We supply end-of-line packing equipment and need a four-axis palletizing robot arm that stacks cartons, trays and bags on pallets. Our customers now hire people for this lifting and cannot keep them.

1. Carry 100 kg, gripper included. Loads measure up to 600 × 400 mm.
2. Reach 2,080 mm from the vertical turning axis to the centre of the tool flange.
3. Keep the load level within 0.3 degrees over the whole working range.
4. Serve pallets all round, with a dead sector of 30 degrees at most.
5. With full load, turn about the foot at 50 deg/s or more, and move every other driven joint at 130 deg/s or more.
6. Return to a taught point within 0.5 mm.
7. Weigh no more than 750 kg, for mezzanine floors.
8. Bolt to our floor plates: eight M16 anchors at (±250, ±205) and (±205, ±250) mm from the turning axis.
9. Take grippers made to ISO 9409-1-100-6-M8. Bring them air through an 8 mm hose, 24 V at 2 A and six signals.
10. Run from our separate cabinet, which holds the servo drives: 400 V three-phase, 10 kW.
11. Work indoors at 5 to 45 °C in carton dust and occasional splashes, to IP54.
12. Hold the load when power fails. If control is lost at full speed and full load, something mechanical must catch the arm at each end of travel. Small pieces may need changing afterwards.
13. Let a fitter change all the cables on the standing robot.
14. We expect to sell 200 a year. This is a middle-priced product: cost matters, but so does a long working life.

The maker is a foundry with its own machine shop. It can pay for patterns but not for permanent metal moulds, and its boring head stops at 100 mm.

## Design

**What the arm has to hold**

The lower arm is 890 mm long and the forearm 950. With 140 degrees between them, shoulder and wrist stand 1,729 mm apart. The shoulder sits 120 mm ahead of the turning axis and the flange 235 mm ahead of the wrist, so the reach is 120 + 1,729 + 235 = 2,084 mm.

In that pose the payload alone asks 100 × 9.81 × 1.729 = 1,700 N m of the shoulder. The arm's own weight roughly doubles that, to an estimated 3,300 N m. At the elbow the payload asks 100 × 9.81 × 0.95 = 930 N m, and an estimated 1,300 N m with the arm's weight.

**Keeping the load level without a fifth motor**

A driven wrist pitch would need a unit at least the size of the flange drive, 14 kg of motor and reducer. At full reach that costs 14 × 9.81 × 1.73 = 238 N m at the shoulder, plus another servo to buy and control. Two passive parallelograms do the job instead. A bracket on the turret, the lower arm, a rear link and a rocker form the first. The rocker, forearm, upper link and wrist housing form the second.

A parallelogram loses its hold when it folds flat. The forearm may therefore move from 30 degrees above level to 87 below, with a stop 2 degrees beyond each end. At the upper stop, forearm and rocker arm are still 16.5 degrees apart. At 30 degrees above level the payload pulls on the upper link with 100 × 9.81 × 0.235 / (0.342 × sin 18.5°) = 2.1 kN.

**Elbow drive at the elbow, and no counterweight**

The elbow motor could sit at the shoulder and work through a push rod. That would take 30.5 kg off the elbow, worth at most 30.5 × 9.81 × 0.89 = 266 N m, but it adds a rod, a crank and more pivots. The shoulder has torque to spare, so the drive goes into the forearm's root.

A counterweight 600 mm behind the shoulder that balances only the payload weighs 1,700 / (9.81 × 0.6) = 289 kg. Added to an arm of 640 kg, it breaks the 750 kg limit.

**Four drives**

All four are bought cycloidal reducers with their own main bearings, and bought servo motors with spring brakes.

- **Turret:** 1,960 N m rated, 4,900 peak. The payload's inertia at full reach is 100 × 2.08² = 433 kg m². Bringing it to 60 deg/s in 0.4 s takes 1,130 N m, which leaves 830 N m of the rating for the arm itself. The reducer is hollow for the cables, so its motor stands beside it and drives through gears of 42 and 112 teeth.
- **Shoulder:** 4,400 N m rated against 3,300. The motor gives 48 × 121 = 5,800 N m.
- **Elbow:** 1,600 N m rated against 1,300. The motor gives 12.7 × 156 = 1,980 N m.
- **Flange:** 245 N m rated. A 100 kg load of 600 × 400 mm has 4.3 kg m², and reaching 148 deg/s in 0.1 s takes 112 N m.

**Castings where shape matters, bar and plate elsewhere**

At 200 a year, sand castings from patterns suit the large pieces. A welded lower arm would need many formed plates, because it is a bowed box whose section changes all along. The bow leaves room for the forearm's stop lug to swing inside it.

Base, turret, bracket, lower arm, rocker and both links are ductile iron. Forearm and wrist housing are A356, heat-treated to T6, because they are the bulkiest pieces far out on the arm: a forearm of about 22 kg would weigh near 58 kg in iron. Castings have 1.5 degrees of draft and 3 mm of stock on most machined faces. The reducer seats are larger than the boring head's 100 mm, so they are circle-milled and gauged.

Pins, shaft, caps and tool flange are turned. Clamp rings, covers and gaskets are laser-cut. The two gears are hobbed and case-hardened.

**Pivots, and a bearing round the elbow motor**

The four link pivots are alike: a 30 mm pin, two 30205 taper bearings, a lip seal, and a shim under the cap that sets the bearings. The rocker must turn about the elbow's own axis, where the motor stands. It therefore runs on a sealed crossed roller bearing of 200 × 260 × 25 mm round that motor, clamped by two 15 mm rings.

**Catching a runaway arm**

Every stop has polyurethane buffers. A 50 × 40 mm buffer takes about 0.7 kJ at 95 kN.

A fixed post for the turret would cost too much travel. A 28 mm finger, two 40 mm buffers and a 38 mm post take 146 mm at a radius of 192 mm, or 44 degrees. Instead, the finger swings a lever until its tail meets one of two buffers, and 350 degrees remain.

The shoulder can bring an estimated 2.2 kJ, more than one buffer holds. Its stops are replaceable S355 blocks, with an upright 50 mm long and 30 thick, loaded 38 mm above the foot. At the grade's nominal 355 MPa they bend at 50 × 30² / 4 × 355 / 38 = 105 kN; stock 50 mm thick is only sure of 335 MPa, or 99 kN. Drive peak and arm weight together push with (11,000 + 3,300) / 0.184 = 78 kN, so normal faults hardly bend them.

The stop that protects the linkage sends the elbow's torque down the rear link, up to 4,000 / (0.48 × sin 37°) = 13.8 kN. A full-speed hit that brings 95 kN to its buffer, 180 mm from the elbow's axis, sends up to 95 × 0.18 / (0.48 × sin 37°) = 59 kN for an instant. That is why this link has an 18 mm web and the upper link only 8. Two 16 mm dowels back up the bracket's six M12 screws.

**Ten lines through the middle**

Four power cables, four encoder cables, the air hose and the gripper's signal cable rise through a 60 mm tube in the turret's axis. Four of them branch off to the turret and shoulder motors. Six run on through the lower arm, and four of those along the forearm. The largest plug is 42 mm across, so finished cables pass the tube one plug at a time. Each flexing loop lies between two grips, so no plug is pulled. A split seal and three split glands close round the cables afterwards.

**Building and servicing**

The turret, with its reducer and centre gear, is lowered onto the base and screwed from below. Then come the shoulder reducer, motors, bracket and stops, the lower arm, the forearm with its rocker, the wrist and the links. The flange is levelled by shifting the bracket, whose dowel holes are then reamed through bracket and turret together. The harness follows, ready-made on its connector plate, and is changed the same way. Last comes the cover with the battery board, which keeps the encoders' turn counts. Gauge pins and a gauge key set the zeros.

**Check against the brief**

1. Payload: to be tested. The estimated static torques are within the ratings.
2. Reach: met, 2,084 mm, but only with the elbow opened to the end of its range.
3. Level: to be tested. The estimate is 0.15 degrees in the worst pose.
4. Dead sector: met, 10 degrees.
5. Speed: to be tested under load. The drives are set for 60 and 148 deg/s. Lifting at 130 deg/s in the worst pose takes 3,300 × 2.27 = 7.5 kW before losses, the shoulder motor's full rating, so it can only be brief.
6. Repeatability: to be tested. Play in the turret's gears adds 0.25 / 140 / 57 × 2,080 = 0.07 mm.
7. Mass: met, 640 kg.
8. Floor anchors: met, with eight 18 mm holes for M16 at (±250, ±205) and (±205, ±250) mm.
9. Gripper: met, with the ISO flange, an air coupling and an eight-pole M12 connector at the wrist. Both stay still while the flange turns up to 360 degrees either way, so the gripper's own leads need slack for that.
10. Supply: to be tested. The motors' ratings add up to 17.4 kW, so the cabinet must keep them from drawing full power together.
11. IP54 and temperature: to be tested.
12. Holding: met. The brakes hold 72 × 121 = 8,700 N m at the shoulder and 20 × 156 = 3,120 at the elbow. Catching: missed. At turret, shoulder and elbow the hardest hits may bend the castings named below, and the flange has a brake but no mechanical stop. Before release the flange needs a lever and buffers like the turret's, which will cut its travel, and the slack in the gripper's leads, to about half a turn either way. The size of these buffers has to be worked out with the motor's inertia, which counts 81 × 81 times at the flange, and so has a seat for them that the aluminium wrist housing can bear.
13. Cable change: to be tried. Everything is reached from outside, but the tube is tight: beside the first 14 mm cable, the second 42 mm plug has 46 mm.
14. Price: not costed. It has to be worked out for 200 a year before release. Working life: not shown. The lives of reducers, gears, bearings and flexing cables have to be calculated from the buyer's duty cycle, which we still have to ask for.

The weak spots are in the stops. After a full-speed hit the shoulder's block and buffer are changed and the axis is zeroed again. The turret lever's pin may be left slightly bent, and must then be driven out and changed too. The hardest hits may yield a turret corner and the fillets of the base's and forearm's lugs a little. A linkage hit with the shoulder at an end of its travel may also bend the rear link and its bracket, so the flange's level is checked after one. None of these castings is a small piece, so before release the turret's corner, the lugs, the rear link and the bracket must be thickened until the hardest hit leaves them straight, at some cost in mass and clearance but none in the elbow's travel, as the reach has only 4 mm to spare. Their new sections have to be worked out from the buffers' peak loads, checked for room over the whole working range, and then tested with full-speed hits. The model doesn't have these changes yet: it still shows those castings unthickened, and the flange without its lever and buffers.

design.py (build123d, millimetres) builds the pieces and their assembly, and ends with product, the parts list, where each made piece names the folder of its shop programs. Its other words: bodies: what moves as one, the first standing still; joins: how the copies of a body hold; joints: a tree, each at 0 in the pose drawn; stops: copies that meet at the end of a range; loops: pins that close a linkage; couples: gears, screws, belts and cables; followers: pushed along until they touch; cables: drawn only; order: each copy with the way it comes from, and how far; show: about six seconds of the product at work; stands: false if it is held, hung or bolted down; mounted: what a wall, door or bench holds; pushed: stays until it is moved on; yearly: how many are made in a year; spec: the ratings, loads, sizes and flows of such a product; drives: what moves each axis; tools: tool points with their payload; tolerances: datums, sizes and fits that matter, by piece. Part 1 of 5:

FILE: design.py
"""Four-axis palletizing robot, 100 kg payload, 2080 mm reach."""
import functools
import math
from collections import namedtuple

from build123d import *


# ---------------------------------------------------------------- axes and links
SHOULDER = (-120, 530)  # x and z of axis 2
ARM_LENGTH, ARM_ANGLE = 890, 81  # lower arm, from +x
FOREARM_LENGTH, FOREARM_ANGLE = 950, 28  # forearm, below level
TOOL_AHEAD, TOOL_BELOW = 235, 176  # tool flange, from the wrist pivot
FRONT_ARM, FRONT_ANGLE = 342, 131.5  # rocker's front arm, and the wrist's horn
REAR_ARM, REAR_ANGLE = 480, 28  # rocker's rear arm, and shoulder to bracket pin
TURRET_RANGE, SHOULDER_RANGE, ELBOW_RANGE, TOOL_RANGE = (-175, 175), (-16, 89), (-18, 87), (-360, 360)
LINKAGE_RANGE = (-58, 59)  # axis 2 less axis 3: the forearm from 30 degrees above level to 87 below
STOP_MARGIN = 2  # degrees from the ends of these ranges to their buffers

STOCK = 3  # left on cast faces that are machined
DRAFT = 1.5
LEAN = math.tan(math.radians(DRAFT))
LEAD_IN = 1  # chamfer at the mouth of every seat
REAMER_SHORT = 0.6  # of the floor, in a hole that a pin fills
CUTTER = 20  # end mill that faces the lands
PITCH = {3: 0.5, 4: 0.7, 5: 0.8, 6: 1, 8: 1.25, 10: 1.5, 12: 1.75, 16: 2}
CLEARANCE = {3: 3.4, 4: 4.5, 5: 5.5, 6: 6.6, 8: 9, 10: 11, 12: 13.5, 16: 17.5}
HEAD = {3: (5.5, 2.5), 4: (7, 3), 5: (8.5, 4), 6: (10, 5), 8: (13, 6), 10: (16, 8), 12: (18, 10), 16: (24, 14)}  # ISO 4762: diameter, key
COUNTERBORE = {4: 8, 5: 9.5, 6: 11, 8: 14.5, 10: 17.5, 12: 20}
TAP_DRILL = {3: 2.5, 4: 3.3, 5: 4.2, 6: 5, 8: 6.8, 10: 8.5, 12: 10.2, 16: 14}
NIPPLE, PLUG, PORT_PITCH, PORT_THREAD = 8, 10, 1, 11  # grease ports: DIN 71412 nipples, DIN 906 plugs
BULKHEAD, ENTRY_PITCH = 16, 1.5  # the gripper's couplings and sockets: threads to EN 60423
Gland = namedtuple("Gland", "hole pitch bore")  # a split flange gland: its hole passes the harness's plugs
ARM_GLAND, WRIST_GLAND = Gland(60, 80, 26), Gland(44, 64, 20)
ZERO_PIN, ZERO_KEY = 8, 6  # every axis is zeroed in the pose as drawn: axes 1 to 3 by a gauge pin, axis 4 by a gauge key


def polar(radius, angle, centre=(0, 0)):
    return (centre[0] + radius * math.cos(math.radians(angle)), centre[1] + radius * math.sin(math.radians(angle)))


def circle(count, diameter, start=0, centre=(0, 0)):
    return [polar(diameter / 2, start + 360 * k / count, centre) for k in range(count)]


def clusters(radius, angles, start=0):
    """Three equal groups of points, a third of a turn apart."""
    return [polar(radius, start + 120 * k + a) for k in range(3) for a in angles]


def side(at, angle=0, near=0):
    """Frame of a link: X along it, Z along its pivots toward the near side."""
    return Pos(at[0], -near, at[1]) * Rot(90, 0, 0) * Rot(0, 0, angle)


def up(z, at=(0, 0), turn=0):
    """A face that looks along +Z."""
    return Plane((*at, z), (*polar(1, turn), 0), (0, 0, 1))


def down(z, at=(0, 0), turn=0):
    """A face that looks along -Z."""
    return Plane((*at, z), (*polar(1, turn), 0), (0, 0, -1))


def near(y, at=(0, 0), turn=0):
    """A face that looks along -Y; at is x and z."""
    u, v = polar(1, turn)
    return Plane((at[0], y, at[1]), (u, 0, v), (0, -1, 0))


def far(y, at=(0, 0), turn=0):
    """A face that looks along +Y; at is x and z."""
    u, v = polar(1, turn)
    return Plane((at[0], y, at[1]), (u, 0, v), (0, 1, 0))


ELBOW = polar(ARM_LENGTH, ARM_ANGLE, SHOULDER)
WRIST = polar(-FOREARM_LENGTH, FOREARM_ANGLE, ELBOW)
FRONT_PIN, REAR_PIN = polar(FRONT_ARM, FRONT_ANGLE), polar(REAR_ARM, REAR_ANGLE)
BRACKET_PIN = polar(REAR_ARM, REAR_ANGLE, SHOULDER)

# ---------------------------------------------------------------- machined features, shared with the shop's programs
Seat = namedtuple("Seat", "plane face steps spigot", defaults=((), None))  # faced circle; bores as (diameter, depth); spigot as (diameter, length)
Land = namedtuple("Land", "plane width height")  # faced rectangle
Keyway = namedtuple("Keyway", "plane start end depth")  # for the gauge key, along the plane's X
Holes = namedtuple("Holes", "plane points d depth kind sink", defaults=("drill", None))  # kind: drill, ream, ream short, ream to floor, tap, tap through, port, entry; sink: (diameter, depth)


def tapped(plane, points, m, depth, through=False):
    return Holes(plane, points, m, depth, "tap through" if through else "tap")


def clear(plane, points, m, depth, sunk=0):
    return Holes(plane, points, CLEARANCE[m], depth, "drill", (COUNTERBORE[m], sunk) if sunk else None)


def port(plane, points, m, depth):
    """A grease way with a fine thread in its mouth."""
    return Holes(plane, points, m, depth, "port")


def entry(plane, points, m, wall):
    """A fine thread right through a wall."""
    return Holes(plane, points, m, wall + 1, "entry")


def drill_depth(holes):
    """Blind holes are drilled past their thread or their reamed length."""
    return holes.depth + {"tap": 3 * PITCH.get(holes.d, 0), "ream": 3, "ream short": REAMER_SHORT}.get(holes.kind, 0)


def drill_size(holes):
    return {"tap": TAP_DRILL.get(holes.d), "ream": round(holes.d) - 0.2, "port": holes.d - PORT_PITCH, "entry": holes.d - ENTRY_PITCH}.get(holes.kind.split()[0], holes.d)


def turned(profile):
    """A solid of revolution about Z through (diameter, z) corners."""
    with BuildPart() as part:
        with BuildSketch(Plane.XZ):
            Polygon(*[(d / 2, z) for d, z in profile], align=None)
        revolve(axis=Axis.Z)
    return part.part.solid()


def tube(outer, inner, z0, z1):
    return turned([(inner, z0), (outer, z0), (outer, z1), (inner, z1)])


def boss(plane, diameter, height, draft=0):
    """A round boss that hangs behind the plane and widens toward its root."""
    return plane * turned([(0, 0), (diameter, 0), (diameter + 2 * height * math.tan(math.radians(draft)), -height), (0, -height)])


def block(x, y, z, radius=0):
    """A box between limits, with all its edges rounded."""
    box = Solid.make_box(x[1] - x[0], y[1] - y[0], z[1] - z[0], Plane((x[0], y[0], z[0])))
    return box.fillet(radius, box.edges()) if radius else box


def outline(*corners):
    """A face through (x, y) or (x, y, radius) corners."""
    if sum(a[0] * b[1] - a[1] * b[0] for a, b in zip(corners, corners[1:] + corners[:1])) < 0:
        corners = corners[::-1]
    with BuildSketch() as sketch:
        Polygon(*[c[:2] for c in corners], align=None)
        for c in corners:
            if len(c) > 2:
                fillet(sketch.vertices().sort_by_distance((*c[:2], 0))[0], c[2])
    return sketch.sketch.face()


def rectangle(x, y, radius=0):
    """A face between limits."""
    return outline(*[(x[i], y[j], radius)[:3 if radius else 2] for i, j in ((0, 0), (1, 0), (1, 1), (0, 1))])


def hull(a, ra, b, rb):
    """The face that two circles and their tangents enclose."""
    way = math.degrees(math.atan2(b[1] - a[1], b[0] - a[0]))
    lean = math.degrees(math.acos((ra - rb) / math.dist(a, b)))
    with BuildSketch() as sketch:
        with BuildLine():
            ThreePointArc(polar(ra, way + lean, a), polar(-ra, way, a), polar(ra, way - lean, a))
            Line(polar(ra, way - lean, a), polar(rb, way - lean, b))
            ThreePointArc(polar(rb, way - lean, b), polar(rb, way, b), polar(rb, way + lean, b))
            Line(polar(rb, way + lean, b), polar(ra, way + lean, a))
        make_face()
    return sketch.sketch.face()


def slab(face, z0, z1, radius=0):
    """A face drawn out between two heights, with the edges of both ends rounded."""
    solid = Solid.extrude(face.moved(Pos(0, 0, z0)), (0, 0, z1 - z0))
    rims = solid.edges().group_by(Axis.Z)
    return solid.fillet(radius, rims[0] + rims[-1]) if radius else solid


def tapered(face, height, radius=0):
    """A face drawn out to one side of its parting, with draft and rounded edges."""
    solid = Solid.extrude_taper(face, (0, 0, abs(height)), DRAFT)
    if radius:
        solid = solid.fillet(radius, solid.edges().group_by(Axis.Z)[-1])
    return solid if height > 0 else solid.mirror(Plane.XY)


def drafted(face, half, radius=0, below=None):
    """A face drawn out to both sides of its parting."""
    return tapered(face, half, radius).fuse(tapered(face, -(below or half), radius))


def across(x, z, half, radius=0):
    """A block between limits, parted at Y = 0."""
    return Plane.XZ * drafted(rectangle(x, z, radius and radius + 1), half, radius)


def ear(shape):
    """The face of a tapering lug along X: radius and half width at its root and its tip."""
    (r0, w0), (r1, w1) = shape
    return outline((r0, -w0), (r1, -w1, 6), (r1, w1, 6), (r0, w0))


def struck(shape, radius, way):
    """The frame on a lug's flank, to the side way * Y, at that radius; its X runs outward along the flank."""
    (r0, w0), (r1, w1) = shape
    taper = math.atan2(w0 - w1, r1 - r0)
    return Pos(radius, way * (w0 - (radius - r0) * math.tan(taper))) * Rot(0, 0, -way * math.degrees(taper))


def flank(y, at, way, drawn=1):
    """The side of a cast lug that looks along way * Y and leans by its draft; drawn is the way, along Z, that leads away from the parting."""
    return Plane((at[0], y, at[1]), (1, 0, 0), (0, way, drawn * LEAN))


def cored(seat):
    """What the core leaves open of a seat's bores."""
    profile, top = [(0, 2 * STOCK)], 2 * STOCK
    for k, (d, depth) in enumerate(seat.steps):
        floor = -depth + STOCK if k < len(seat.steps) - 1 else -depth - STOCK
        profile += [(d - 2 * STOCK, top), (d - 2 * STOCK, floor)]
        top = floor
    return seat.plane * turned(profile + [(0, top)])


def mill(features):
    """Faces and bores the piece that is being built."""
    cuts = []
    for f in features:
        if isinstance(f, Land):
            w, h, r = f.width / 2, f.height / 2, CUTTER / 2
            cuts.append(f.plane * slab(outline((-w, -h, r), (w, -h, r), (w, h, r), (-w, h, r)), 0, 2 * STOCK))
            continue
        if isinstance(f, Keyway):
            cuts.append(f.plane * slab(hull((f.start, 0), ZERO_KEY / 2, (f.end, 0), ZERO_KEY / 2), -f.depth, 2 * STOCK))
            continue
        profile, top = [(0, 2 * STOCK), (f.face, 2 * STOCK), (f.face, 0)], 0
        if f.spigot:
            d, length = f.spigot
            profile[2:] = [(f.face, -length), (d, -length), (d, -LEAD_IN), (d - 2 * LEAD_IN, 0)]
        for d, depth in f.steps:
            profile += [(d + 2 * LEAD_IN, top), (d, top - LEAD_IN), (d, -depth)]
            top = -depth
        cuts.append(f.plane * turned(profile + [(0, top)]))
    add(cuts, mode=Mode.SUBTRACT)


def drill(patterns):
    """Drills, reams and taps the piece that is being built."""
    cuts = []
    for h in patterns:
        core, deep, full = drill_size(h), drill_depth(h), PORT_THREAD if h.kind == "port" else h.depth
        mouth = [(h.sink[0], 1), (h.sink[0], -h.sink[1]), (h.d, -h.sink[1])] if h.sink else [(h.d, 1)]
        rest = [(core, -full), (core, -deep)] if deep > full else []
        tool = turned([(0, 1), *mouth, (h.d, -full), *rest, (0, -deep - 0.3 * core)])
        cuts += [tool.moved(h.plane.location * Pos(*p)) for p in h.points]
    add(cuts, mode=Mode.SUBTRACT)


# ---------------------------------------------------------------- bought drives
# Cycloidal reducers: z = 0 is the seat of the case's flange
Reducer = namedtuple("Reducer", "od flange pcd count m body pilot out back gap rim carrier race crank sun hub screws dowel ratio rated kg")
REDUCER_1 = Reducer(344, 18, 320, 16, 10, 300, 290, 111, 10, 9, 286, 244, 272, 84, 100, 118,
                    [(clusters(105, (-27, -9, 9, 27)), 12)], (polar(78, 0), 10), 57, 1960, 54)
REDUCER_2 = Reducer(325, 25, 304, 16, 12, 280, 280, 89, 45, 9, 266, 234, 262, 60, 25, 60,
                    [(clusters(85, (-10, 10)), 16), (clusters(108, (-30, -18, -6, 6, 18, 30)), 10)], (polar(62, 0), 10), 121, 4400, 56)
REDUCER_3 = Reducer(242, 20, 224, 12, 10, 200, 200, 62, 24, 9, 186, 164, 186, 45, 19, 36,
                    [(clusters(48, (0,)), 12), (clusters(67, (-15.5, 0, 15.5)), 10)], (polar(74, 31), 8), 156, 1600, 19.5)
REDUCER_4 = Reducer(145, 18, 133, 12, 5, 122, 116, 48, 22, 19, 120, 90, 106, 23, 12, 28,
                    [(clusters(41, (-15, 15)), 8)], (polar(38, 0), 6), 81, 245, 5.5)
REGISTER = 3  # depth to which a carrier's rim sits in the piece that it drives
RING_PINS = 40
O_RING = 2.5

# Servo motors: z = 0 is the flange's face, the shaft points to -z and the plugs to +x. tap: the thread in the shaft's end
Motor = namedtuple("Motor", "frame flat corner flange length cap cap_height spigot pcd m shaft reach key tap rotor stack sockets kw torque brake rpm top kg")
MOTOR_1 = Motor(180, 100, 230, 20, 338, 100, 8, 114.3, 200, 12, 35, 79, 10, 12, 104, 190, ((170, 0, 36), (290, 0, 24)), 4.4, 28, 44, 1500, 3000, 27)
MOTOR_2 = Motor(180, 100, 230, 20, 374, 90, 30, 114.3, 200, 12, 42, 79, 12, 10, 104, 230, ((255, 0, 36), (330, 0, 24)), 7.5, 48, 72, 1500, 3000, 36)
MOTOR_3 = Motor(130, 80, 164, 12, 180, 64, 20, 110, 145, 8, 24, 45, 8, 6, 76, 92, ((115, 0, 28), (160, 0, 24)), 4, 12.7, 20, 3000, 5000, 11)
MOTOR_4 = Motor(130, 80, 164, 12, 160, 70, 45, 110, 145, 8, 19, 40, 6, 5, 72, 66, ((30, -16, 28), (30, 18, 24)), 1.5, 7.2, 13, 2000, 3000, 8.5)
SHAFT_THREAD = 2.5  # its depth, in diameters
SOCKET_HEIGHT, PLUG_LENGTH = 12, 34


def case_holes(r):
    return circle(r.count, r.pcd)


def motor_holes(m):
    return circle(4, m.pcd, 45)


def carrier_holes(r, plane, depth):
    """Clearance holes and the dowel's hole in the piece that a carrier drives; the plane looks at the carrier."""
    flip = lambda points: [(x, -y) for x, y in points]
    return [clear(plane, flip(points), m, depth) for points, m in r.screws] + [Holes(plane, flip([r.dowel[0]]), r.dowel[1], r.dowel[1] + 1, "ream")]


# ---------------------------------------------------------------- link pivots, all four alike
HOLDER, PIVOT_GAP, EYE = 38, 3, 42  # along the pin: the boss that holds it, air, the eye with the bearings
PIN_D, PIN_END_D, PIN_HEAD_D, PIN_HEAD, PIN_PCD = 30, 25, 62, 10, 45
CAP_D, CAP, CAP_PCD, CAP_SPIGOT = 70, 8, 60, 1
SHIM = 0.5  # picked at assembly to set each pair of taper bearings
PIN_WASHER_D, PIN_WASHER = 31, 5
Taper = namedtuple("Taper", "bore od width inner outer roller count angle lean apex slant")
LINK_BEARING = Taper(25, 52, 16.25, 15, 13, 6.3, 16, 13.856, 11.92, -82.89, 93.2)  # 30205
WRIST_BEARING = Taper(40, 80, 19.75, 18, 16, 9.4, 17, 13.856, 11.99, -131.03, 144.39)  # 30208
LINK_SEAL, WRIST_SEAL, TUBE_SEAL = (PIN_D, 42, 7), (50, WRIST_BEARING.od, 8), (70, 90, 10)  # DIN 3760
BEARING_PRESS = 0.03  # off an outer ring's seat, which is N7
BEARING_AT = HOLDER + PIVOT_GAP + EYE - CAP_SPIGOT - SHIM - 2 * LINK_BEARING.width
LINK_PLANE, REAR_PLANE = 63, 10  # y of the pin heads' seats: upper link, rear link's top
PIN_SUNK = 8  # the upper link's pins have their heads sunk, so that the forearm passes them


def holder_seat(plane, face, sunk=0):
    return Seat(plane.offset(sunk), face, [(PIN_HEAD_D + 2, sunk), (PIN_D, sunk + HOLDER + 0.5)][not sunk:])


def eye_seat(plane, face):
    return Seat(plane, face, [(LINK_BEARING.od - BEARING_PRESS, CAP_SPIGOT + SHIM + 2 * LINK_BEARING.width), (LINK_SEAL[1], EYE + 0.5)])


def holder_holes(plane):
    return tapped(plane, circle(4, PIN_PCD, 45), 6, HOLDER + STOCK, through=True)


def eye_holes(plane):
    return tapped(plane, circle(4, CAP_PCD, 45), 4, 12)


def gland_holes(plane, gland, wall):
    return tapped(plane, circle(2, gland.pitch), 5, wall + 1, through=True)


# ---------------------------------------------------------------- buffers of solid polyurethane, on a stud
# Every stop is sized for the loaded arm at full speed. The long buffer takes 0.7 kJ at 95 kN: all the energy of axis 1, of axis 3 or of the linkage
Buffer = namedtuple("Buffer", "d height m stud")
BUFFER, SHORT_BUFFER = Buffer(50, 40, 10, 15), Buffer(50, 25, 10, 15)
DOWEL, ROOT_FILLET = (16, 40), 4  # the hardened dowels of stops and bracket; at the root of every cast lug that carries a buffer
DOWEL_SEAT = DOWEL[0] - 0.03  # the hole that a dowel is pressed into: m6 in P7

# Axis 1 turns so nearly all round that its stop is a lever: the turret's finger swings it either way, until its tail meets a buffer
LEVER_AT, LEVER_Z, LEVER_SWING = (250, 0), (150, 200), 15
LEVER_NOSE, LEVER_HUB_D, LEVER_TAIL, LEVER_BUFFER = (62, 12), 72, (88, 14), (63, 175)  # nose: arm, radius; tail: length, half width; buffer: arm, z
LEVER_BORE, LEVER_PLAY, LEVER_PIN_HEAD, LEVER_PIN_SEAT, LEVER_PRESS = 50, 0.2, (58, 6), (46, 46), 0.04  # the pin's head and its seat in the base: diameter, length


# ---------------------------------------------------------------- base, parted at the height of the relief under its foot
FOOT, FOOT_CORNER, FOOT_TOP, FOOT_RELIEF = 550, 75, 33, 5
PAD_TOP, PAD_FROM, SOLE_FROM = 40, 190, 115
ANCHORS = [(i * a, j * b) for a, b in ((250, 205), (205, 250)) for i in (-1, 1) for j in (-1, 1)]  # M16
CONE_FOOT_D, CONE_TOP_D, BASE_TOP, BASE_WALL, BASE_CEILING = 424, 364, 145, 16, 100
REAR_BOX, REAR_NECK, SIDE_BOX = ((238, 335), (-137, 137)), ((150, 255), (-87, 87)), ((-137, 137), (110, 278))
BOX_Z, NECK_TOP = (26, 146), 138
WINDOW, WINDOW_CORNER, WINDOW_Z = (224, 84), 10, 86  # both boxes' openings
GUARD, GUARD_TOP = (58, 38), 199  # the two lugs on the rear box, which carry the buffers: length, thickness
GUARD_ROOF = (320, 117)  # the roof is thicker under them: out to this x, down to this z
GUARD_FRAMES = [up(0, LEVER_AT, way * LEVER_SWING).location for way in (-1, 1)]
GUARD_FROM = LEVER_TAIL[1] + BUFFER.height + LEAN * BUFFER.d / 2
GUARD_FACES = [Plane(at * flank(way * GUARD_FROM, LEVER_BUFFER, -way).location) for at, way in zip(GUARD_FRAMES, (-1, 1))]
COVER, COVER_CORNER, COVER_THICKNESS, GASKET, GASKET_FITTED = (260, 116), 6, 6, 2, 1.7
COVER_HOLES = [*[(i * 121, j * 36) for i in (-1, 1) for j in (-1, 1)], (0, -49), (0, 49)]
BASE_FLANGE_D, BASE_FLANGE, BASE_FLANGE_Z = 348, 25, 123
BASE_FLANGE_HOLES = [polar(163, 45 * k + 11.25 * j) for k in range(8) for j in (1, 2, 3)]
GREASE_Z, GREASE_RADIUS, GREASE_PAD, STOP_RADIUS = 134, 189, 22, 192
TURRET_ZERO = polar(STOP_RADIUS, 105)  # the gauge pin of axis 1 drops through the turret's skirt into the side box
BOX_WALL = 14
# A plate on a gasket closes the base from below
LEDGE_Z, LEDGE_BORE, BOTTOM_D, BOTTOM_THICKNESS, BOTTOM_HOLES = (12, 32), 344, 386, 3, circle(12, 368, 15)
REAR_FACE = Plane((REAR_BOX[0][1], 0, WINDOW_Z), (0, 1, 0), (1, 0, 0))
SIDE_FACE = Plane((0, SIDE_BOX[1][1], WINDOW_Z), (-1, 0, 0), (0, 1, 0))
GREASE_FACE = near(-GREASE_RADIUS, (0, GREASE_Z))
EARTH_FACE = Plane((REAR_BOX[0][0] + BOX_WALL, 90, 108), (0, 0, 1), (1, 0, 0))  # left bare of paint
QUARTERS = [(i, j) for i in (-1, 1) for j in (-1, 1)]
BASE_SEAT = Seat(up(BASE_TOP), CONE_TOP_D + 10, [(BASE_FLANGE_D, BASE_TOP - BASE_FLANGE_Z), (300, BASE_TOP - BASE_CEILING + 1)])
LEVER_SEAT = Seat(up(LEVER_Z[0], LEVER_AT), LEVER_HUB_D + 8, [LEVER_PIN_SEAT])
BOTTOM_SEAT = Seat(down(LEDGE_Z[0]), BOTTOM_D + 4)
BASE_SOLES = [Land(down(0, (i * 195, j * 195)), 172, 172) for i, j in QUARTERS]
BASE_PADS = [Land(up(PAD_TOP, (i * 233, j * 233)), 98, 98) for i, j in QUARTERS]
BASE_FLANGES = [Land(face, COVER[0] + 30, COVER[1] + 20) for face in (REAR_FACE, SIDE_FACE)]
BASE_HOLES = [
    Holes(up(PAD_TOP), ANCHORS, 18, PAD_TOP + 1),
    tapped(up(BASE_FLANGE_Z), BASE_FLANGE_HOLES, 8, BASE_FLANGE_Z - BASE_CEILING + 1, through=True),
    Holes(up(BOX_Z[1]), [TURRET_ZERO], ZERO_PIN, 16, "ream"),
    tapped(REAR_FACE, COVER_HOLES, 6, 14), tapped(SIDE_FACE, COVER_HOLES, 6, 14),
    Holes(LEVER_SEAT.plane.offset(-LEVER_PIN_SEAT[1]), [(0, 0)], 12, 9),  # vents the pin's seat; the pin is driven out through it
    *[tapped(face, [(0, 0)], BUFFER.m, BUFFER.stud + 2) for face in GUARD_FACES],
    tapped(EARTH_FACE, [(0, 0)], 6, BOX_WALL + 1, through=True),
    tapped(BOTTOM_SEAT.plane, BOTTOM_HOLES, 6, 12),
    clear(GREASE_FACE, [(0, 0)], NIPPLE, 17)]


@functools.cache
def base_rooms():
    # the room inside, and its ways into the rear box and the side box
    room, w, (low, high) = CONE_FOOT_D - 2 * BASE_WALL, WINDOW[0] / 2, (WINDOW_Z - WINDOW[1] / 2, WINDOW_Z + WINDOW[1] / 2)
    under, above = LEDGE_Z[0] - STOCK, LEDGE_Z[1]
    with BuildPart() as middle:
        add(turned([(0, -10), (room + 6, -10), (room + 6, under), (LEDGE_BORE, under), (LEDGE_BORE, above), (room - 10, above), (room - 2, above + 4),
                    (room - 34, BASE_CEILING - 5), (room - 46, BASE_CEILING), (0, BASE_CEILING)]))
        add(cored(BASE_SEAT))
    with BuildPart() as rear:
        add(block((REAR_BOX[0][0] + BOX_WALL, 360), (-w, w), (low, high), WINDOW_CORNER))
        add([block((200, LEVER_AT[0] + 40), (-70, 70), (BASE_CEILING - 2, 200), 8), block((200, GUARD_ROOF[0]), (-w - 20, w + 20), (GUARD_ROOF[1], 200), 8)], mode=Mode.SUBTRACT)
        add(block((100, 280), (-70, 70), (low - 2, BASE_CEILING - 3), 8))
    with BuildPart() as side_:
        add([block((-w + 4, w - 4), (100, 230), (low + 2, BASE_CEILING - 2), 8), block((-w, w), (194, 300), (low, high), WINDOW_CORNER)])
    return middle.part, rear.part, side_.part


@functools.cache
def base_casting():
    half, parting, top = FOOT / 2, up(FOOT_RELIEF), BOX_Z[1]
    (length, thickness), (arm, z) = GUARD, LEVER_BUFFER
    with BuildPart() as base:
        add(parting * drafted(rectangle((-half, half), (-half, half), FOOT_CORNER), PAD_TOP + STOCK - FOOT_RELIEF, below=FOOT_RELIEF + STOCK))
        for turn in (0, 90):  # the foot is relieved between its four pads, above and below
            for plane, width in ((up(FOOT_TOP, turn=turn), PAD_FROM), (down(FOOT_RELIEF, turn=turn), SOLE_FROM)):
                with BuildSketch(plane * Plane.YZ):
                    Polygon((-width, 0), (width, 0), (width + 20 * LEAN, 20), (-width - 20 * LEAN, 20), align=None)
                extrude(amount=FOOT, both=True, mode=Mode.SUBTRACT)
        add(turned([(0, FOOT_TOP), (CONE_FOOT_D, FOOT_TOP), (CONE_TOP_D, BASE_TOP + STOCK), (0, BASE_TOP + STOCK)]))
        fillet([e for e in base.edges().filter_by(GeomType.CIRCLE) if abs(e.radius - CONE_FOOT_D / 2) < 0.1], 10)
        add(parting * tapered(rectangle(*REAR_NECK, 10), NECK_TOP - FOOT_RELIEF, 6))
        for (x, y), face in (((REAR_BOX[0][0], 400), REAR_BOX[1]), REAR_FACE), ((SIDE_BOX[0], (SIDE_BOX[1][0], 400)), SIDE_FACE):
            box = parting * tapered(rectangle(x, y, 10), top - FOOT_RELIEF, 5)
            add(box.split(face.offset(STOCK), Keep.BOTTOM).split(up(BOX_Z[0])))
        for at, way in zip(GUARD_FRAMES, (-1, 1)):
            inner = GUARD_FROM - LEAN * (z - top + 2)
            add(at * Pos(0, 0, top - 2) * tapered(rectangle((arm - length / 2, arm + length / 2), sorted((way * inner, way * (inner + thickness))), 6), GUARD_TOP - top + 2, 4))
            fillet(base.edges(Select.NEW).filter_by_position(Axis.Z, top - 0.1, top + 0.1), ROOT_FILLET)
        add(boss(LEVER_SEAT.plane.offset(STOCK), LEVER_HUB_D - 2, LEVER_Z[0] + STOCK - NECK_TOP + 2, 10))
        add(up(GREASE_Z - 20) * tapered(rectangle((-GREASE_PAD / 2, GREASE_PAD / 2), (-GREASE_RADIUS - 14 * LEAN, -176), 3), BASE_TOP - 1 - GREASE_Z + 20))
        add(list(base_rooms()), mode=Mode.SUBTRACT)
    return base.part


def make_base():
    with BuildPart() as base:
        add(base_casting())
        mill([BASE_SEAT, LEVER_SEAT, BOTTOM_SEAT, *BASE_SOLES, *BASE_PADS, *BASE_FLANGES])
        drill(BASE_HOLES)
    return base.part


# ---------------------------------------------------------------- turret, parted across Y at the face of its rib
TURRET_SEAT = BASE_FLANGE_Z + BASE_FLANGE - REGISTER + REDUCER_1.out
SKIRT_D, SKIRT_Z = 410, (240, 254)
TURRET_D, TURRET_TOP, CHAMBER_D, CHAMBER_TOP = 360, 328, 295, 310  # the top falls away from the parting by its draft
EARS, EAR_D, EAR_TOP = [(122, -174), (-122, 174)], 36, 294
STOP_ANGLES, STOP_SEAT, SCALLOP = (162, 174, 186, 198), 238, (24, 188, (254, 284))  # a scallop in the wall behind each screw: diameter, radius, z
STOP_SCREWS = [polar(STOP_RADIUS, a) for a in STOP_ANGLES]
STOP_SPOT = (SKIRT_Z[1] - 2, 222, 80, 20)  # the seat of their heads: z, and the radius, diameter and half sweep of the disc cutter that faces it
DRUM_D, DRUM_Y, DRUM_SEAT, MOTOR_2_SEAT, DRUM_FLOOR = 354, (-12, 133), 24, 136, 108
PEDESTAL = [polar(DRUM_D / 2 - 0.5, 205, SHOULDER), (-218, 333, 12), (-165, 314), (-20, 314), (-20, 322), (-42, 338, 14), (-42, 362, 10), (-20, 392)]
PEDESTAL_HOLES, PEDESTAL_HOLE = [(-96, 354), (-168, 362)], (36, 32)  # cored from behind: diameter, y of the floor
DRUM_LUG, DRUM_LUG_ANGLE, DRUM_LUG_THICKNESS, LIFTING_HOLE = ((165, 40), (266, 21)), 98, 24, (223, 16)  # radius and half width at root and tip; the hole's radius and diameter
GEAR_MODULE, WHEEL_TEETH, PINION_TEETH = 2.5, 112, 42
TOWER_ANGLE = 63
TOWER = polar(GEAR_MODULE * (WHEEL_TEETH + PINION_TEETH) / 2, TOWER_ANGLE)
TOWER_D, TOWER_TURN, TOWER_Z, TOWER_PLATE = 150, 48, (264, 440), 30
FOOT_LUG, FOOT_LUG_Z, FOOT_LUG_HOLE = ((130, 35), (200, 17)), (63, 101), 185  # on the lower arm; it swings between the shoulder's two stops
# Axis 2 brings up to 2.2 kJ, more than a buffer holds, so its stops are crash blocks of tough steel, which are changed after a hit.
# The upright bears the drive's peak with the loaded arm's weight, bends from 105 kN and gives 150 at most: less than its screws, the lug or the pad bear
BLOCK_LENGTH, BLOCK_WIDTH, BLOCK_FOOT, BLOCK_FILLET = 50, 30, (47, 32), 5  # an upright on a foot of that half width and height
BLOCK_BUFFERS = (SHORT_BUFFER, BUFFER)  # at the back end, and at the forward end, where the arm's weight helps
BLOCK_SCREWS, BLOCK_STRIKE, BLOCK_PAD = [(i * 13, j * 34) for i, j in QUARTERS], 184, (32, 54, 64)  # strike: the radius at which a buffer meets the lug; pad: half sizes, thickness


def block_face(end, way, buffer):
    """The seat of a shoulder stop, square to the flank of the lug that strikes it; its X points outward."""
    strike = near(DRUM_Y[0], SHOULDER, ARM_ANGLE + 180 + end + way * STOP_MARGIN).location * struck(FOOT_LUG, BLOCK_STRIKE, way)
    return Plane(strike * Pos(0, way * (buffer.height + BLOCK_WIDTH / 2)))


BLOCK_FACES = [block_face(*stop) for stop in zip(SHOULDER_RANGE, (-1, 1), BLOCK_BUFFERS)]
# The linkage's stop sends the elbow's torque down the rear link into the bracket: six screws grip 4.4 kN m, and two dowels take a hit beyond that.
# The dowels' holes are reamed through both pieces once the tool flange is set level, and the bracket's are then opened to H7; the programs ream each piece alone
BRACKET_SCREWS, BRACKET_DOWELS = [(168, 374), (168, 346), (108, 421), (54, 400), (100, 474), (150, 524)], [(72, 444), (176, 566)]
# The rib carries the bracket and the forward stop, and ties the drum down
RIB_BACK, RIB_TIP, RIB_TIP_TURN, RIB_HOLDING = 185, (54, 691), 25, (12, 668)  # its two edges that carry a clip, and a hole that holds it for milling
RIB = [(-30, 420), (-14, 384, 12), (128, 384, 25), (128, 340, 10), (112, 318), (176, 318), (RIB_BACK, 335, 10), (RIB_BACK, 480, 60), (204, 578, 20), (150, 628, 40), (76, 644, 20),
       (*polar(20, RIB_TIP_TURN + 90, RIB_TIP), 6), (-20, 664)]
RIB_LAND, RIB_Y = [(42, 388, 6), (150, 388, 6), (150, 338, 6), (181, 338, 6), (181, 480, 60), (198, 574, 12), (174, 596, 12), (50, 442, 6)], (3, 30)
TURRET_PARTING = near(RIB_Y[0])
deck = lambda y, top=TURRET_TOP: top - LEAN * abs(y - RIB_Y[0])
TURRET_PLUGS = [up(deck(y), (x, y)) for x, y in ((18, -118), (-84, -92))]
# The harness's clips stand on the rib's edge and on the tower, where a key reaches them on the standing robot
RIB_CLIP_FACES = [Plane(near(RIB_Y[0], at, turn - 90).location * Plane((0, -LEAN * y, -y), (0, -LEAN, -1), (0, 1, -LEAN)).location)
                  for at, turn in (((RIB_BACK, 450), 0), (RIB_TIP, RIB_TIP_TURN)) for y in [(RIB_Y[1] - RIB_Y[0]) / 2]]
TOWER_CLIP_FACE = Plane((2, TOWER[1], 387), (0, 0, -1), (-1, 0, 0))
HUB_FACE, DECK_BORE = 303, 76  # under the deck, round the cable tube
DRUM_FACE, MOTOR_2_FACE, MOTOR_1_FACE = near(DRUM_Y[0], SHOULDER), far(MOTOR_2_SEAT, SHOULDER), up(TOWER_Z[1], TOWER, TOWER_TURN)
CASE_1_FACE, CASE_2_FACE = down(TURRET_SEAT, turn=TOWER_ANGLE - 180 / REDUCER_1.count), near(DRUM_SEAT, SHOULDER)
TURRET_UNDER = [
    Seat(down(SKIRT_Z[0]), REDUCER_1.od + 6, [(REDUCER_1.od + 2, TURRET_SEAT - SKIRT_Z[0]), (REDUCER_1.pilot, 31)]),
    Seat(down(HUB_FACE), 116, [(TUBE_SEAL[1], TUBE_SEAL[2] + LEAD_IN), (DECK_BORE, 39)]),
    Land(down(STOP_SEAT, (-186, 0)), 64, 190)]
TURRET_NEAR = [
    Seat(DRUM_FACE, DRUM_D + 6, [(REDUCER_2.od + 3, DRUM_SEAT - DRUM_Y[0]), (REDUCER_2.pilot, DRUM_SEAT - DRUM_Y[0] + REDUCER_2.back + 3)]),
    *[Land(Plane(face.location * Pos(-12, 0)), 2 * BLOCK_PAD[0] + 32, 2 * BLOCK_PAD[1] + 8) for face in BLOCK_FACES],
    Land(near(0, (116, 417)), 156, 66), Land(near(0, (167, 369)), 40, 64), Land(near(0, (157, 491), 51), 204, 116)]
TURRET_FAR = [Seat(MOTOR_2_FACE, 166, [(MOTOR_2.spigot, MOTOR_2_SEAT - DRUM_FLOOR + 2)]), *[Seat(Plane(MOTOR_2_FACE.location * Pos(*p)), 34) for p in motor_holes(MOTOR_2)]]
TURRET_ABOVE = [Seat(MOTOR_1_FACE, 146, [(MOTOR_1.spigot, 14)]), *[Seat(Plane(MOTOR_1_FACE.location * Pos(*p)), 30) for p in motor_holes(MOTOR_1)]]
TURRET_ZEROS = [Holes(down(SKIRT_Z[0]), [(TURRET_ZERO[0], -TURRET_ZERO[1])], ZERO_PIN, SKIRT_Z[1] - SKIRT_Z[0] + 1, "ream"),
                Holes(near(DRUM_Y[0] + 1, SHOULDER), [polar(FOOT_LUG_HOLE, ARM_ANGLE + 180)], ZERO_PIN, 16, "ream")]
DRUM_GREASE = port(far(DRUM_Y[1], SHOULDER), [(0, 112)], NIPPLE, 50)  # it leaves beyond the reducer, at the lower arm's foot
TURRET_HOLES = [
    tapped(CASE_1_FACE, case_holes(REDUCER_1)[1:-1], REDUCER_1.m, 20),
    tapped(CASE_1_FACE, case_holes(REDUCER_1)[::REDUCER_1.count - 1], REDUCER_1.m, 22, through=True),
    clear(down(STOP_SEAT), STOP_SCREWS, 10, STOP_SPOT[0] - STOP_SEAT + 1), Holes(down(STOP_SEAT), [(-STOP_RADIUS, 0)], DOWEL[0], STOP_SPOT[0] - STOP_SEAT + 1, "ream"),
    tapped(up(EAR_TOP), EARS, 12, EAR_TOP - SKIRT_Z[0] + 1, through=True),  # for the eyes that lift the turret onto the base
    *[port(face.offset(0.2), [(0, 0)], PLUG, TURRET_TOP - CHAMBER_TOP) for face in TURRET_PLUGS],
    tapped(MOTOR_1_FACE, motor_holes(MOTOR_1), MOTOR_1.m, TOWER_PLATE + 1, through=True),
    tapped(CASE_2_FACE, case_holes(REDUCER_2), REDUCER_2.m, 24),
    *[tapped(face, BLOCK_SCREWS, 12, 23) for face in BLOCK_FACES],
    *[Holes(face, [point], 6.8, BLOCK_PAD[2] + 1) for face, point in zip(BLOCK_FACES, BLOCK_SCREWS[2:])],  # they hold it for milling
    *[Holes(face, [(0, 0)], DOWEL_SEAT, DOWEL[1] / 2 - REAMER_SHORT, "ream short") for face in BLOCK_FACES],
    Holes(near(RIB_Y[0], SHOULDER), [polar(LIFTING_HOLE[0], DRUM_LUG_ANGLE)], LIFTING_HOLE[1], DRUM_LUG_THICKNESS + 1),
    tapped(near(0), BRACKET_SCREWS, 12, RIB_Y[1] + 1, through=True), Holes(near(0), BRACKET_DOWELS, DOWEL_SEAT, RIB_Y[1] + 1, "ream"),
    Holes(near(RIB_Y[0]), [RIB_HOLDING], 6.8, RIB_Y[1] - RIB_Y[0] + 1),
    tapped(MOTOR_2_FACE, motor_holes(MOTOR_2), MOTOR_2.m, 23),
    *[tapped(face, [(0, 0)], 6, 16) for face in (*RIB_CLIP_FACES, TOWER_CLIP_FACE)], DRUM_GREASE, *TURRET_ZEROS]


@functools.cache
def turret_rooms():
    # the gear chambers of axes 1 and 2 and the pedestal's holes
    low, hub, deep = SKIRT_Z[0] + 30, HUB_FACE - STOCK, DRUM_SEAT + REDUCER_2.back + 2
    with BuildPart() as lower:
        add(turned([(0, low), (CHAMBER_D, low), (CHAMBER_D, CHAMBER_TOP - 6), (CHAMBER_D - 12, CHAMBER_TOP), (112, CHAMBER_TOP), (108, hub), (0, hub)]))
        add(boss(up(TOWER_Z[1] - 13, TOWER, TOWER_ANGLE + 180), MOTOR_1.spigot + 8, TOWER_Z[1] - TOWER_Z[0] - 24))
        add([cored(seat) for seat in (*TURRET_UNDER[:2], TURRET_ABOVE[0])])
    with BuildPart() as upper:
        add(far(0, SHOULDER) * turned([(0, deep), (REDUCER_2.pilot - 8, deep), (REDUCER_2.pilot - 20, deep + 14), (170, DRUM_FLOOR - 4), (160, DRUM_FLOOR), (0, DRUM_FLOOR)]))
        add([cored(TURRET_NEAR[0]), cored(TURRET_FAR[0])])
    d, floor = PEDESTAL_HOLE
    holes = [boss(far(DRUM_Y[1] + 10, at), d, DRUM_Y[1] + 10 - floor) for at in PEDESTAL_HOLES]
    return lower.part, upper.part, *[hole.fillet(d / 3, hole.edges().sort_by(Axis.Y)[:1]) for hole in holes]


@functools.cache
def turret_casting():
    front, back, rib = RIB_Y[0] - DRUM_Y[0] + STOCK, DRUM_Y[1] - RIB_Y[0], RIB_Y[1] - RIB_Y[0]
    on_axis = TURRET_PARTING.location * Pos(*SHOULDER)
    with BuildPart() as drum:
        add(on_axis * turned([(0, front), (DRUM_D - 2 * LEAN * front, front), (DRUM_D, 0), (DRUM_D - 2 * LEAN * back, -back), (0, -back)]))
        fillet(drum.edges().filter_by(GeomType.CIRCLE).sort_by(Axis.Y)[-1], 6)
        add(TURRET_PARTING * drafted(outline(*PEDESTAL), front - STOCK - 1, below=back - 2))
        # relieved behind, where motor 1 stands
        add(MOTOR_1_FACE * block((-MOTOR_1.frame / 2 - 8, 0), (-100, 120), (-TOWER_PLATE - 12, 400)), mode=Mode.SUBTRACT)
        add(on_axis * Rot(0, 0, DRUM_LUG_ANGLE) * tapered(ear(DRUM_LUG), -DRUM_LUG_THICKNESS, 2))
        for face, way in zip(BLOCK_FACES, (-1, 1)):
            a, b, thickness = BLOCK_PAD
            add(face.offset(STOCK - front) * drafted(outline((-a - 12, -way * b), (a, -way * b, 8), (a, way * b, 8), (-a, way * b, 8), (-a - 46, 0)), front, below=thickness + STOCK - front))
        add(boss(MOTOR_2_FACE.offset(STOCK), 154, 10, 10))
        add([boss(Plane(MOTOR_2_FACE.location * Pos(*p, STOCK)), 28, 10, 10) for p in motor_holes(MOTOR_2)])
    crown = lambda top: Pos(0, RIB_Y[0]) * across((-SKIRT_D, SKIRT_D), (0, top), SKIRT_D)
    with BuildPart() as turret:
        with BuildSketch(up(SKIRT_Z[0])):
            add([hull((0, 0), SKIRT_D / 2, at, EAR_D / 2 + 1) for at in EARS])
        extrude(amount=SKIRT_Z[1] - SKIRT_Z[0])
        body = Solid.make_cylinder(TURRET_D / 2, TURRET_TOP, up(SKIRT_Z[1], turn=90)) & crown(TURRET_TOP)
        add(body.fillet(7, [e for e in body.edges() if e.bounding_box().min.Z > CHAMBER_TOP and e.geom_type != GeomType.LINE]))
        fillet([e for e in turret.edges().filter_by(GeomType.CIRCLE) if abs(e.radius - TURRET_D / 2) < 0.1], 5)
        add([slab(hull((x, y), EAR_D / 2 - 1, (x, 0.6 * y), EAR_D / 2 + 1), SKIRT_Z[1] - 1, TURRET_TOP) & crown(EAR_TOP) for x, y in EARS])
        with BuildSketch(up(STOP_SEAT - STOCK)):
            SlotArc(Edge.make_three_point_arc(*[polar(STOP_RADIUS - 2, 180 + a) for a in (-21, 0, 21)]), 26)
        extrude(amount=2 * STOCK)
        d, radius, (low, high) = SCALLOP
        scallop = Solid.make_cylinder(d / 2, high - low - STOCK, up(low + STOCK, (radius, 0)))
        add([Rot(0, 0, a) * scallop.fillet(d / 3, scallop.edges().filter_by(GeomType.CIRCLE)) for a in STOP_ANGLES], mode=Mode.SUBTRACT)
        add(drum.part)
        add(TURRET_PARTING * tapered(outline(*RIB), -rib))
        add(TURRET_PARTING * tapered(outline(*RIB_LAND), RIB_Y[0] + STOCK))
        # tower for motor 1
        add(boss(MOTOR_1_FACE.offset(-10), TOWER_D, TOWER_Z[1] - TOWER_Z[0] - 10))
        with BuildSketch(MOTOR_1_FACE.offset(-2)):
            RectangleRounded(MOTOR_1.frame, MOTOR_1.frame, 28)
        extrude(amount=2 - TOWER_PLATE)
        add([boss(MOTOR_1_FACE.offset(STOCK), 140, 8), TOWER_CLIP_FACE * block((-12, 32), (-12, 12), (-18, 0), 3)])
        add([boss(Plane(MOTOR_1_FACE.location * Pos(*p, STOCK)), 24, 8) for p in motor_holes(MOTOR_1)])
        add(list(turret_rooms()), mode=Mode.SUBTRACT)
    return turret.part


def make_turret():
    with BuildPart() as turret:
        add(turret_casting())
        mill(TURRET_UNDER + TURRET_NEAR + TURRET_FAR + TURRET_ABOVE)
        z, radius, cutter, sweep = STOP_SPOT
        with BuildSketch(up(z)):
            SlotArc(Edge.make_three_point_arc(*[polar(radius, 180 + a) for a in (-sweep, 0, sweep)]), cutter)
        extrude(amount=2 * STOCK, mode=Mode.SUBTRACT)
        drill(TURRET_HOLES)
    return turret.part


# ---------------------------------------------------------------- rear link's bracket: X and Y are the product's x and z
BRACKET_THICKNESS, BRACKET_EYE_D, BRACKET_PANEL = 30, 72, 5
BRACKET_EYE = PIVOT_GAP + EYE - REAR_PLANE  # height of the cap's seat
BRACKET_OUTLINE = [(34, 386, 6), (128, 380, 28), (130, 329, 3), (203, 329, 3), (206, 378, 80), (196, 432, 80), (332, 742), (276, 766), (240, 686, 150), (38, 435, 20)]
BRACKET_RECESS = [(209, 481, 3), (306, 704, 3), (263, 722, 3), (176, 496, 3)]
BRACKET_FRONT = [eye_seat(up(BRACKET_EYE, BRACKET_PIN), BRACKET_EYE_D + 6)]
BRACKET_BACK = [Land(down(0, (158, 466)), 270, 292), Seat(down(BRACKET_EYE - EYE, BRACKET_PIN), BRACKET_EYE_D + 6)]
BRACKET_JACKS = [(126, 421), (88, 418)]  # for the screws that draw it off its dowels
BRACKET_HOLES = [clear(up(BRACKET_THICKNESS), BRACKET_SCREWS, 12, BRACKET_THICKNESS + 1, 13), Holes(up(BRACKET_THICKNESS), BRACKET_DOWELS, DOWEL[0], BRACKET_THICKNESS + 3, "ream"),
                 tapped(up(BRACKET_THICKNESS), BRACKET_JACKS, 8, BRACKET_THICKNESS + 1, through=True), eye_holes(BRACKET_FRONT[0].plane),
                 Holes(up(BRACKET_THICKNESS - BRACKET_PANEL), [(208, 548), (270, 684)], 6, BRACKET_THICKNESS)]  # the lower one holds it for milling


def round_eye(at, diameter, z0, z1, parting):
    """A pivot's boss with stock on both faces and draft from the parting."""
    lean = 2 * LEAN
    z0, z1 = z0 - STOCK, z1 + STOCK
    return Pos(*at) * turned([(0, z0), (diameter + 1 - lean * (parting - z0), z0), (diameter + 1, parting), (diameter + 1 - lean * (z1 - parting), z1), (0, z1)])


@functools.cache
def bracket_casting():
    half = (BRACKET_THICKNESS + STOCK) / 2
    parting = BRACKET_THICKNESS - half
    with BuildPart() as bracket:
        add(drafted(outline(*BRACKET_OUTLINE), half, 2).moved(Pos(0, 0, parting)))
        add(round_eye(BRACKET_PIN, BRACKET_EYE_D, BRACKET_EYE - EYE, BRACKET_EYE, parting))
        add(drafted(outline(*BRACKET_RECESS), BRACKET_PANEL, 2).moved(Pos(0, 0, BRACKET_THICKNESS)), mode=Mode.SUBTRACT)
        dimple = boss(up(BRACKET_PANEL, BRACKET_HOLES[-1].points[0]), 14, BRACKET_PANEL + STOCK + 1, 20)  # takes a clamping screw's head
        add([cored(BRACKET_FRONT[0]), dimple], mode=Mode.SUBTRACT)
    return bracket.part


def make_bracket():
    with BuildPart() as bracket:
        add(bracket_casting())
        mill(BRACKET_FRONT + BRACKET_BACK)
        drill(BRACKET_HOLES)
    return bracket.part

# ---------------------------------------------------------------- lower arm: X from shoulder to elbow, Z toward the near side; parted at Y = 0
ARM_FOOT_R, ARM_HEAD_R, ARM_WALL = 141, 108, 10
ARM_FOOT_SEAT, ARM_HEAD_SEAT = REDUCER_2.out - DRUM_SEAT, 92
ARM_FOOT_FLOOR, ARM_HEAD_FLOOR, ARM_FOOT_PAD, ARM_HEAD_PAD = 108, 139, 111, 142
ARM_FOOT_POCKET_R, ARM_HEAD_POCKET = 131, (97, 97, 54)  # head: radius, and its tip's distance and radius
ARM_ROWS = [  # x, half width, inner face, outer face, inner and outer edge radius
    (-141, 141, 68, 114, 3, 4), (0, 141, 68, 180, 3, 5), (70, 131, 70, 216, 5, 8), (140, 112, 82, 246, 14, 20), (200, 95, 95, 256, 24, 36),
    (300, 85, 109, 262, 30, 42), (400, 78, 121, 264, 32, 42), (550, 73, 127, 262, 32, 38), (650, 76, 125, 254, 30, 36), (740, 85, 116, 235, 22, 28),
    (800, 97, 104, 212, 14, 15), (850, 106, 97, 185, 6, 7), (890, 108, 95, 158, 3, 4), (925, 108, 95, 139, 3, 4), (998, 108, 95, 136, 3, 4)]
FOOT_PAD = ((72, -27), (120, -39), (124, -13), (124, 13), (120, 39), (72, 27), (72, 0))  # radius and angle of each corner
HEAD_PAD = ((38, -22), (79, -28), (82, 0), (79, 28), (38, 22))
SIDE_PAD = ((221, 263), (60, 97), (117, 141))
ARM_ROOM = (146, 726)
ARM_PADS, ARM_PAD = (212, 628), (38, 70, 6)  # plain pads on the outer face: length, width, height
ARM_WINDOWS, ARM_COLLAR_D = ((300, 100), (620, 120)), 96  # core prints and cable ways in the inner face: x and z
HEAD_LUG, HEAD_LUG_Z, HEAD_LUG_HOLE, HEAD_LUG_FROM = ((90, 34), (172, 18)), (60, 120), 144, 112  # its faces are given at the parting; beside the reducer it starts at that radius
HEAD_LUG_BLEND = [(90, 54), (104, 36, 12), (124, 27)]  # its flanks run out into the head's rim
ELBOW_STRIKE, ELBOW_STOP_OFF = (152, 85), 29  # the forearm's buffers meet it at that radius and z, with their own lug so many degrees away
HEAD_LUG_ANGLES = (90, 90 + ELBOW_RANGE[1] - ELBOW_RANGE[0] + 2 * (STOP_MARGIN + ELBOW_STOP_OFF))
FOOT_FACE, HEAD_FACE = down(ARM_FOOT_SEAT, turn=180), down(ARM_HEAD_SEAT, (ARM_LENGTH, 0), 180)
ARM_INNER = [Seat(FOOT_FACE.offset(REGISTER), 2 * ARM_FOOT_R + 4, [(REDUCER_2.rim, REGISTER)]), Seat(HEAD_FACE.offset(REGISTER), 2 * ARM_HEAD_R + 4, [(REDUCER_3.rim, REGISTER)]),
             *[Seat(down(z, (x, 0), 90), ARM_COLLAR_D + 4, [(ARM_GLAND.hole, 28)]) for x, z in ARM_WINDOWS]]
FOOT_LUG_TIP = Land(Plane((1 - FOOT_LUG[1][0], 0, sum(FOOT_LUG_Z) / 2), (0, 1, 0), (-1, 0, 0)), 60, 60)  # milled, where the runner was
ARM_OUTER = Seat(up(ARM_HEAD_PAD, (ARM_LENGTH, 0)), 2 * ARM_HEAD_POCKET[0] - 12)
SPOT_FACE = 2
FOOT_SPOTS = [Holes(up(ARM_FOOT_PAD + SPOT_FACE, turn=180), points, CLEARANCE[m], SPOT_FACE + 1, "drill", (HEAD[m][0] + 2, SPOT_FACE)) for points, m in REDUCER_2.screws]
FOOT_PLUG, HEAD_PLUG = polar(45, 68), polar(65, 8, (ARM_LENGTH, 0))  # the grease of reducers 2 and 3 leaves here
ARM_HOLES = [*carrier_holes(REDUCER_2, FOOT_FACE, ARM_FOOT_PAD - ARM_FOOT_SEAT + STOCK), *carrier_holes(REDUCER_3, HEAD_FACE, ARM_HEAD_PAD - ARM_HEAD_SEAT + 1),
             port(up(ARM_FOOT_FLOOR), [FOOT_PLUG], PLUG, 20), port(up(ARM_HEAD_PAD), [HEAD_PLUG], PLUG, ARM_HEAD_PAD - ARM_HEAD_SEAT + 1),
             *[gland_holes(seat.plane, ARM_GLAND, 22) for seat in ARM_INNER[2:]],
             *[Holes(up(high), [at], ZERO_PIN, high - low + 1, "ream") for at, (low, high) in (((-FOOT_LUG_HOLE, 0), FOOT_LUG_Z), ((ARM_LENGTH, HEAD_LUG_HOLE), HEAD_LUG_Z))]]


def arm_row(x):
    """The arm's section at x, on curves that pass through the rows and never overshoot them."""
    k = max(i for i, r in enumerate(ARM_ROWS[:-1]) if r[0] <= x or i == 0)
    rate = lambda i, c: (ARM_ROWS[i + 1][c] - ARM_ROWS[i][c]) / (ARM_ROWS[i + 1][0] - ARM_ROWS[i][0])

    def slope(i, c):
        p, q = rate(max(i - 1, 0), c), rate(min(i, len(ARM_ROWS) - 2), c)
        return 2 * p * q / (p + q) if p * q > 0 else 0

    a, b = ARM_ROWS[k:k + 2]
    h, t = b[0] - a[0], (x - a[0]) / (b[0] - a[0])
    return [(1 + 2 * t) * (1 - t) ** 2 * a[c] + t * (1 - t) ** 2 * h * slope(k, c) + t * t * (3 - 2 * t) * b[c] + t * t * (t - 1) * h * slope(k + 1, c) for c in range(1, 6)]


def arm_section(x, half=None, wall=0):
    w, z0, z1, r0, r1 = arm_row(x)
    w, z0, z1, r0, r1 = (half or w) - wall, z0 + wall, z1 - wall, max(r0 - wall, 3), max(r1 - wall, 3)
    at = lambda y, z: Vector(x, y, z)
    edges = []
    corners = [(w - r0, z0 + r0, r0, -90), (w - r1, z1 - r1, r1, 0), (r1 - w, z1 - r1, r1, 90), (r0 - w, z0 + r0, r0, 180)]
    for (y, z, r, a), (y2, z2, r2, a2) in zip(corners, corners[1:] + corners[:1]):
        edges.append(Edge.make_bezier(*[at(*polar(r * far_out, a + step, (y, z))) for step, far_out in ((0, 1), (29, 1.143), (61, 1.143), (90, 1))]))
        start, end = at(*polar(r, a + 90, (y, z))), at(*polar(r2, a2, (y2, z2)))
        ridge = [at(0, start.Z + LEAN * start.Y)] * (a in (0, 180))  # both broad faces have draft
        edges += [Edge.make_line(p, q) for p, q in zip([start, *ridge], [*ridge, end])]
    return Wire(edges)


def arm_pads():
    foot = [outline(*[(*polar(r, turn + a), 8) for r, a in FOOT_PAD]) for turn in (60, 180, 300)]
    head = [outline(*[(*polar(r, turn + a, (ARM_LENGTH, 0)), 8) for r, a in HEAD_PAD]) for turn in (60, 180, 300)]
    return [*[slab(f, ARM_FOOT_FLOOR - 2, ARM_FOOT_PAD + SPOT_FACE) for f in foot], *[slab(f, ARM_HEAD_FLOOR - 8, ARM_HEAD_PAD + STOCK) for f in head],
            boss(up(ARM_HEAD_PAD + STOCK, HEAD_PLUG), 20, 12)]


def arm_pockets():
    radius, reach, tip = ARM_HEAD_POCKET
    return slab(Face(Wire.make_circle(ARM_FOOT_POCKET_R)), ARM_FOOT_FLOOR, 300, 5), slab(hull((ARM_LENGTH, 0), radius, (ARM_LENGTH - reach, 0), tip), ARM_HEAD_FLOOR, 300, 5)


@functools.cache
def arm_rooms():
    # hollow, and relieved over both input gears
    room = Solid.make_loft([arm_section(ARM_ROOM[0] + (ARM_ROOM[1] - ARM_ROOM[0]) * k / 14, wall=ARM_WALL) for k in range(15)])
    return room, *[plane * turned([(0, 10), (r.rim - 2 * STOCK, 10), (r.rim - 2 * STOCK, STOCK - 0.5), (d, STOCK - 0.5), (d - 10, -26), (0, -26)])
                   for plane, r, d in ((FOOT_FACE, REDUCER_2, 102), (HEAD_FACE, REDUCER_3, 72))]


@functools.cache
def lower_arm_casting():
    foot = [arm_section(*polar(ARM_FOOT_R, 174 - 12 * k)) for k in range(7)]
    shank = [arm_section(ARM_LENGTH * k / 30) for k in range(31)]
    head = [arm_section(*polar(ARM_HEAD_R, 76 - 14 * k, (ARM_LENGTH, 0))) for k in range(6)]
    length, width, height = ARM_PAD
    pads = [across((x - length / 2, x + length / 2), (arm_row(x)[2] - 14, arm_row(x)[2] + height + 1), width / 2, 2) for x in ARM_PADS]
    x, (inner, outer), z = SIDE_PAD
    pads.append(across(x, z, outer, 2).split(far(inner)))
    rim = ARM_HEAD_SEAT - REGISTER + 1
    blend = outline(*HEAD_LUG_BLEND, *[(x, -y, *r) for x, y, *r in HEAD_LUG_BLEND[::-1]])
    head_lug = slab(ear(HEAD_LUG), *HEAD_LUG_Z).cut(block((0, HEAD_LUG_FROM), (-50, 50), (0, rim))).fuse(slab(blend, rim, HEAD_LUG_Z[1]))
    lugs = [Rot(0, 0, 180) * slab(ear(FOOT_LUG), *FOOT_LUG_Z) & across((-FOOT_LUG[1][0], 0), FOOT_LUG_Z, 50),
            *[up(0, (ARM_LENGTH, 0), turn) * head_lug & across((0, 2 * ARM_LENGTH), HEAD_LUG_Z, 200) for turn in HEAD_LUG_ANGLES]]
    with BuildPart() as pockets:  # with a raised pad under each cluster of screws
        add(list(arm_pockets()))
        add(arm_pads(), mode=Mode.SUBTRACT)
    collars = [boss(seat.plane.offset(STOCK), ARM_COLLAR_D, 22) for seat in ARM_INNER[2:]]
    with BuildPart() as arm:
        add(Solid.make_loft(foot + shank + head))
        add([boss(FOOT_FACE.offset(REGISTER + STOCK), 2 * ARM_FOOT_R - 5, 30), boss(HEAD_FACE.offset(REGISTER + STOCK), 2 * ARM_HEAD_R - 5, 30), *lugs, *pads, *collars, *arm_pads()[3:]])
        add([*pockets.solids(), *arm_rooms(), *[cored(seat) for seat in ARM_INNER[2:]]], mode=Mode.SUBTRACT)
    return arm.part


def make_lower_arm():
    with BuildPart() as arm:
        add(lower_arm_casting())
        mill([*ARM_INNER, ARM_OUTER, FOOT_LUG_TIP])
        drill(ARM_HOLES)
        add([boss(Plane(h.plane.location * Pos(*p, 1)), h.sink[0], SPOT_FACE + 1) for h in FOOT_SPOTS for p in h.points], mode=Mode.SUBTRACT)
    return arm.part


# ---------------------------------------------------------------- forearm: the elbow at the origin, the wrist toward -X; parted at Z = 0
ROOT_R, TIP_R, TIP_HALF, BEAM_HALF, BEAM_RIM, BEAM_RECESS, BEAM_WALL = 132, 50, 52, 50, 10, 11, 8
BEAM_DEPTHS = ((-FOREARM_LENGTH, 43), (-480, 65), (-22, 129))  # x and half depth
ROOT_NEAR, ROOT_FAR, ROOT_SEAT, MOTOR_3_SEAT = 58, -55, ARM_HEAD_SEAT - REDUCER_3.out, -14
ROCKER_BEARING, ROCKER_PLAY, HUB_END = (200, 260, 25), 0.04, -89  # sealed crossed roller bearing, clamped in slip fits
CLAMP_GAP = 0.3  # it stands this far out of both seats, so that the rings bear on it alone
ROCKER_SEAT = ROCKER_BEARING[2] - CLAMP_GAP
HUB_BORE, HUB_SHOULDER, HUB_PCD = 170, 216, 185
HUB_SCREWS = circle(8, HUB_PCD, 22.5)
CROSS_HOLES = ((-237, 66), (-776, 34))
BEAM_PADS, BEAM_PAD_HOLES = (-185, -600, -853), 44  # for the clamps of a user's own hoses
BEAM_CLIP_FACES, CLIP_BOSS_D = [down(-BEAM_HALF - 1, (x, -10), -90) for x in (-400, -570, -730)], 22  # the harness lies along the far recess
CLIP_DIMPLE_D = 10  # each clip's boss is cored out from inside, as deep as the wall
MOTOR_3_TURN = 276
# A lug under the root swings between the two on the lower arm's head, with a buffer on each flank
ELBOW_STOP_TOP, ELBOW_STOP_HALF, ELBOW_STOP_BACK, ELBOW_STOP_WEB_Z = 108, 25, (204, 30), (-48, 55)  # its back: radius and half width
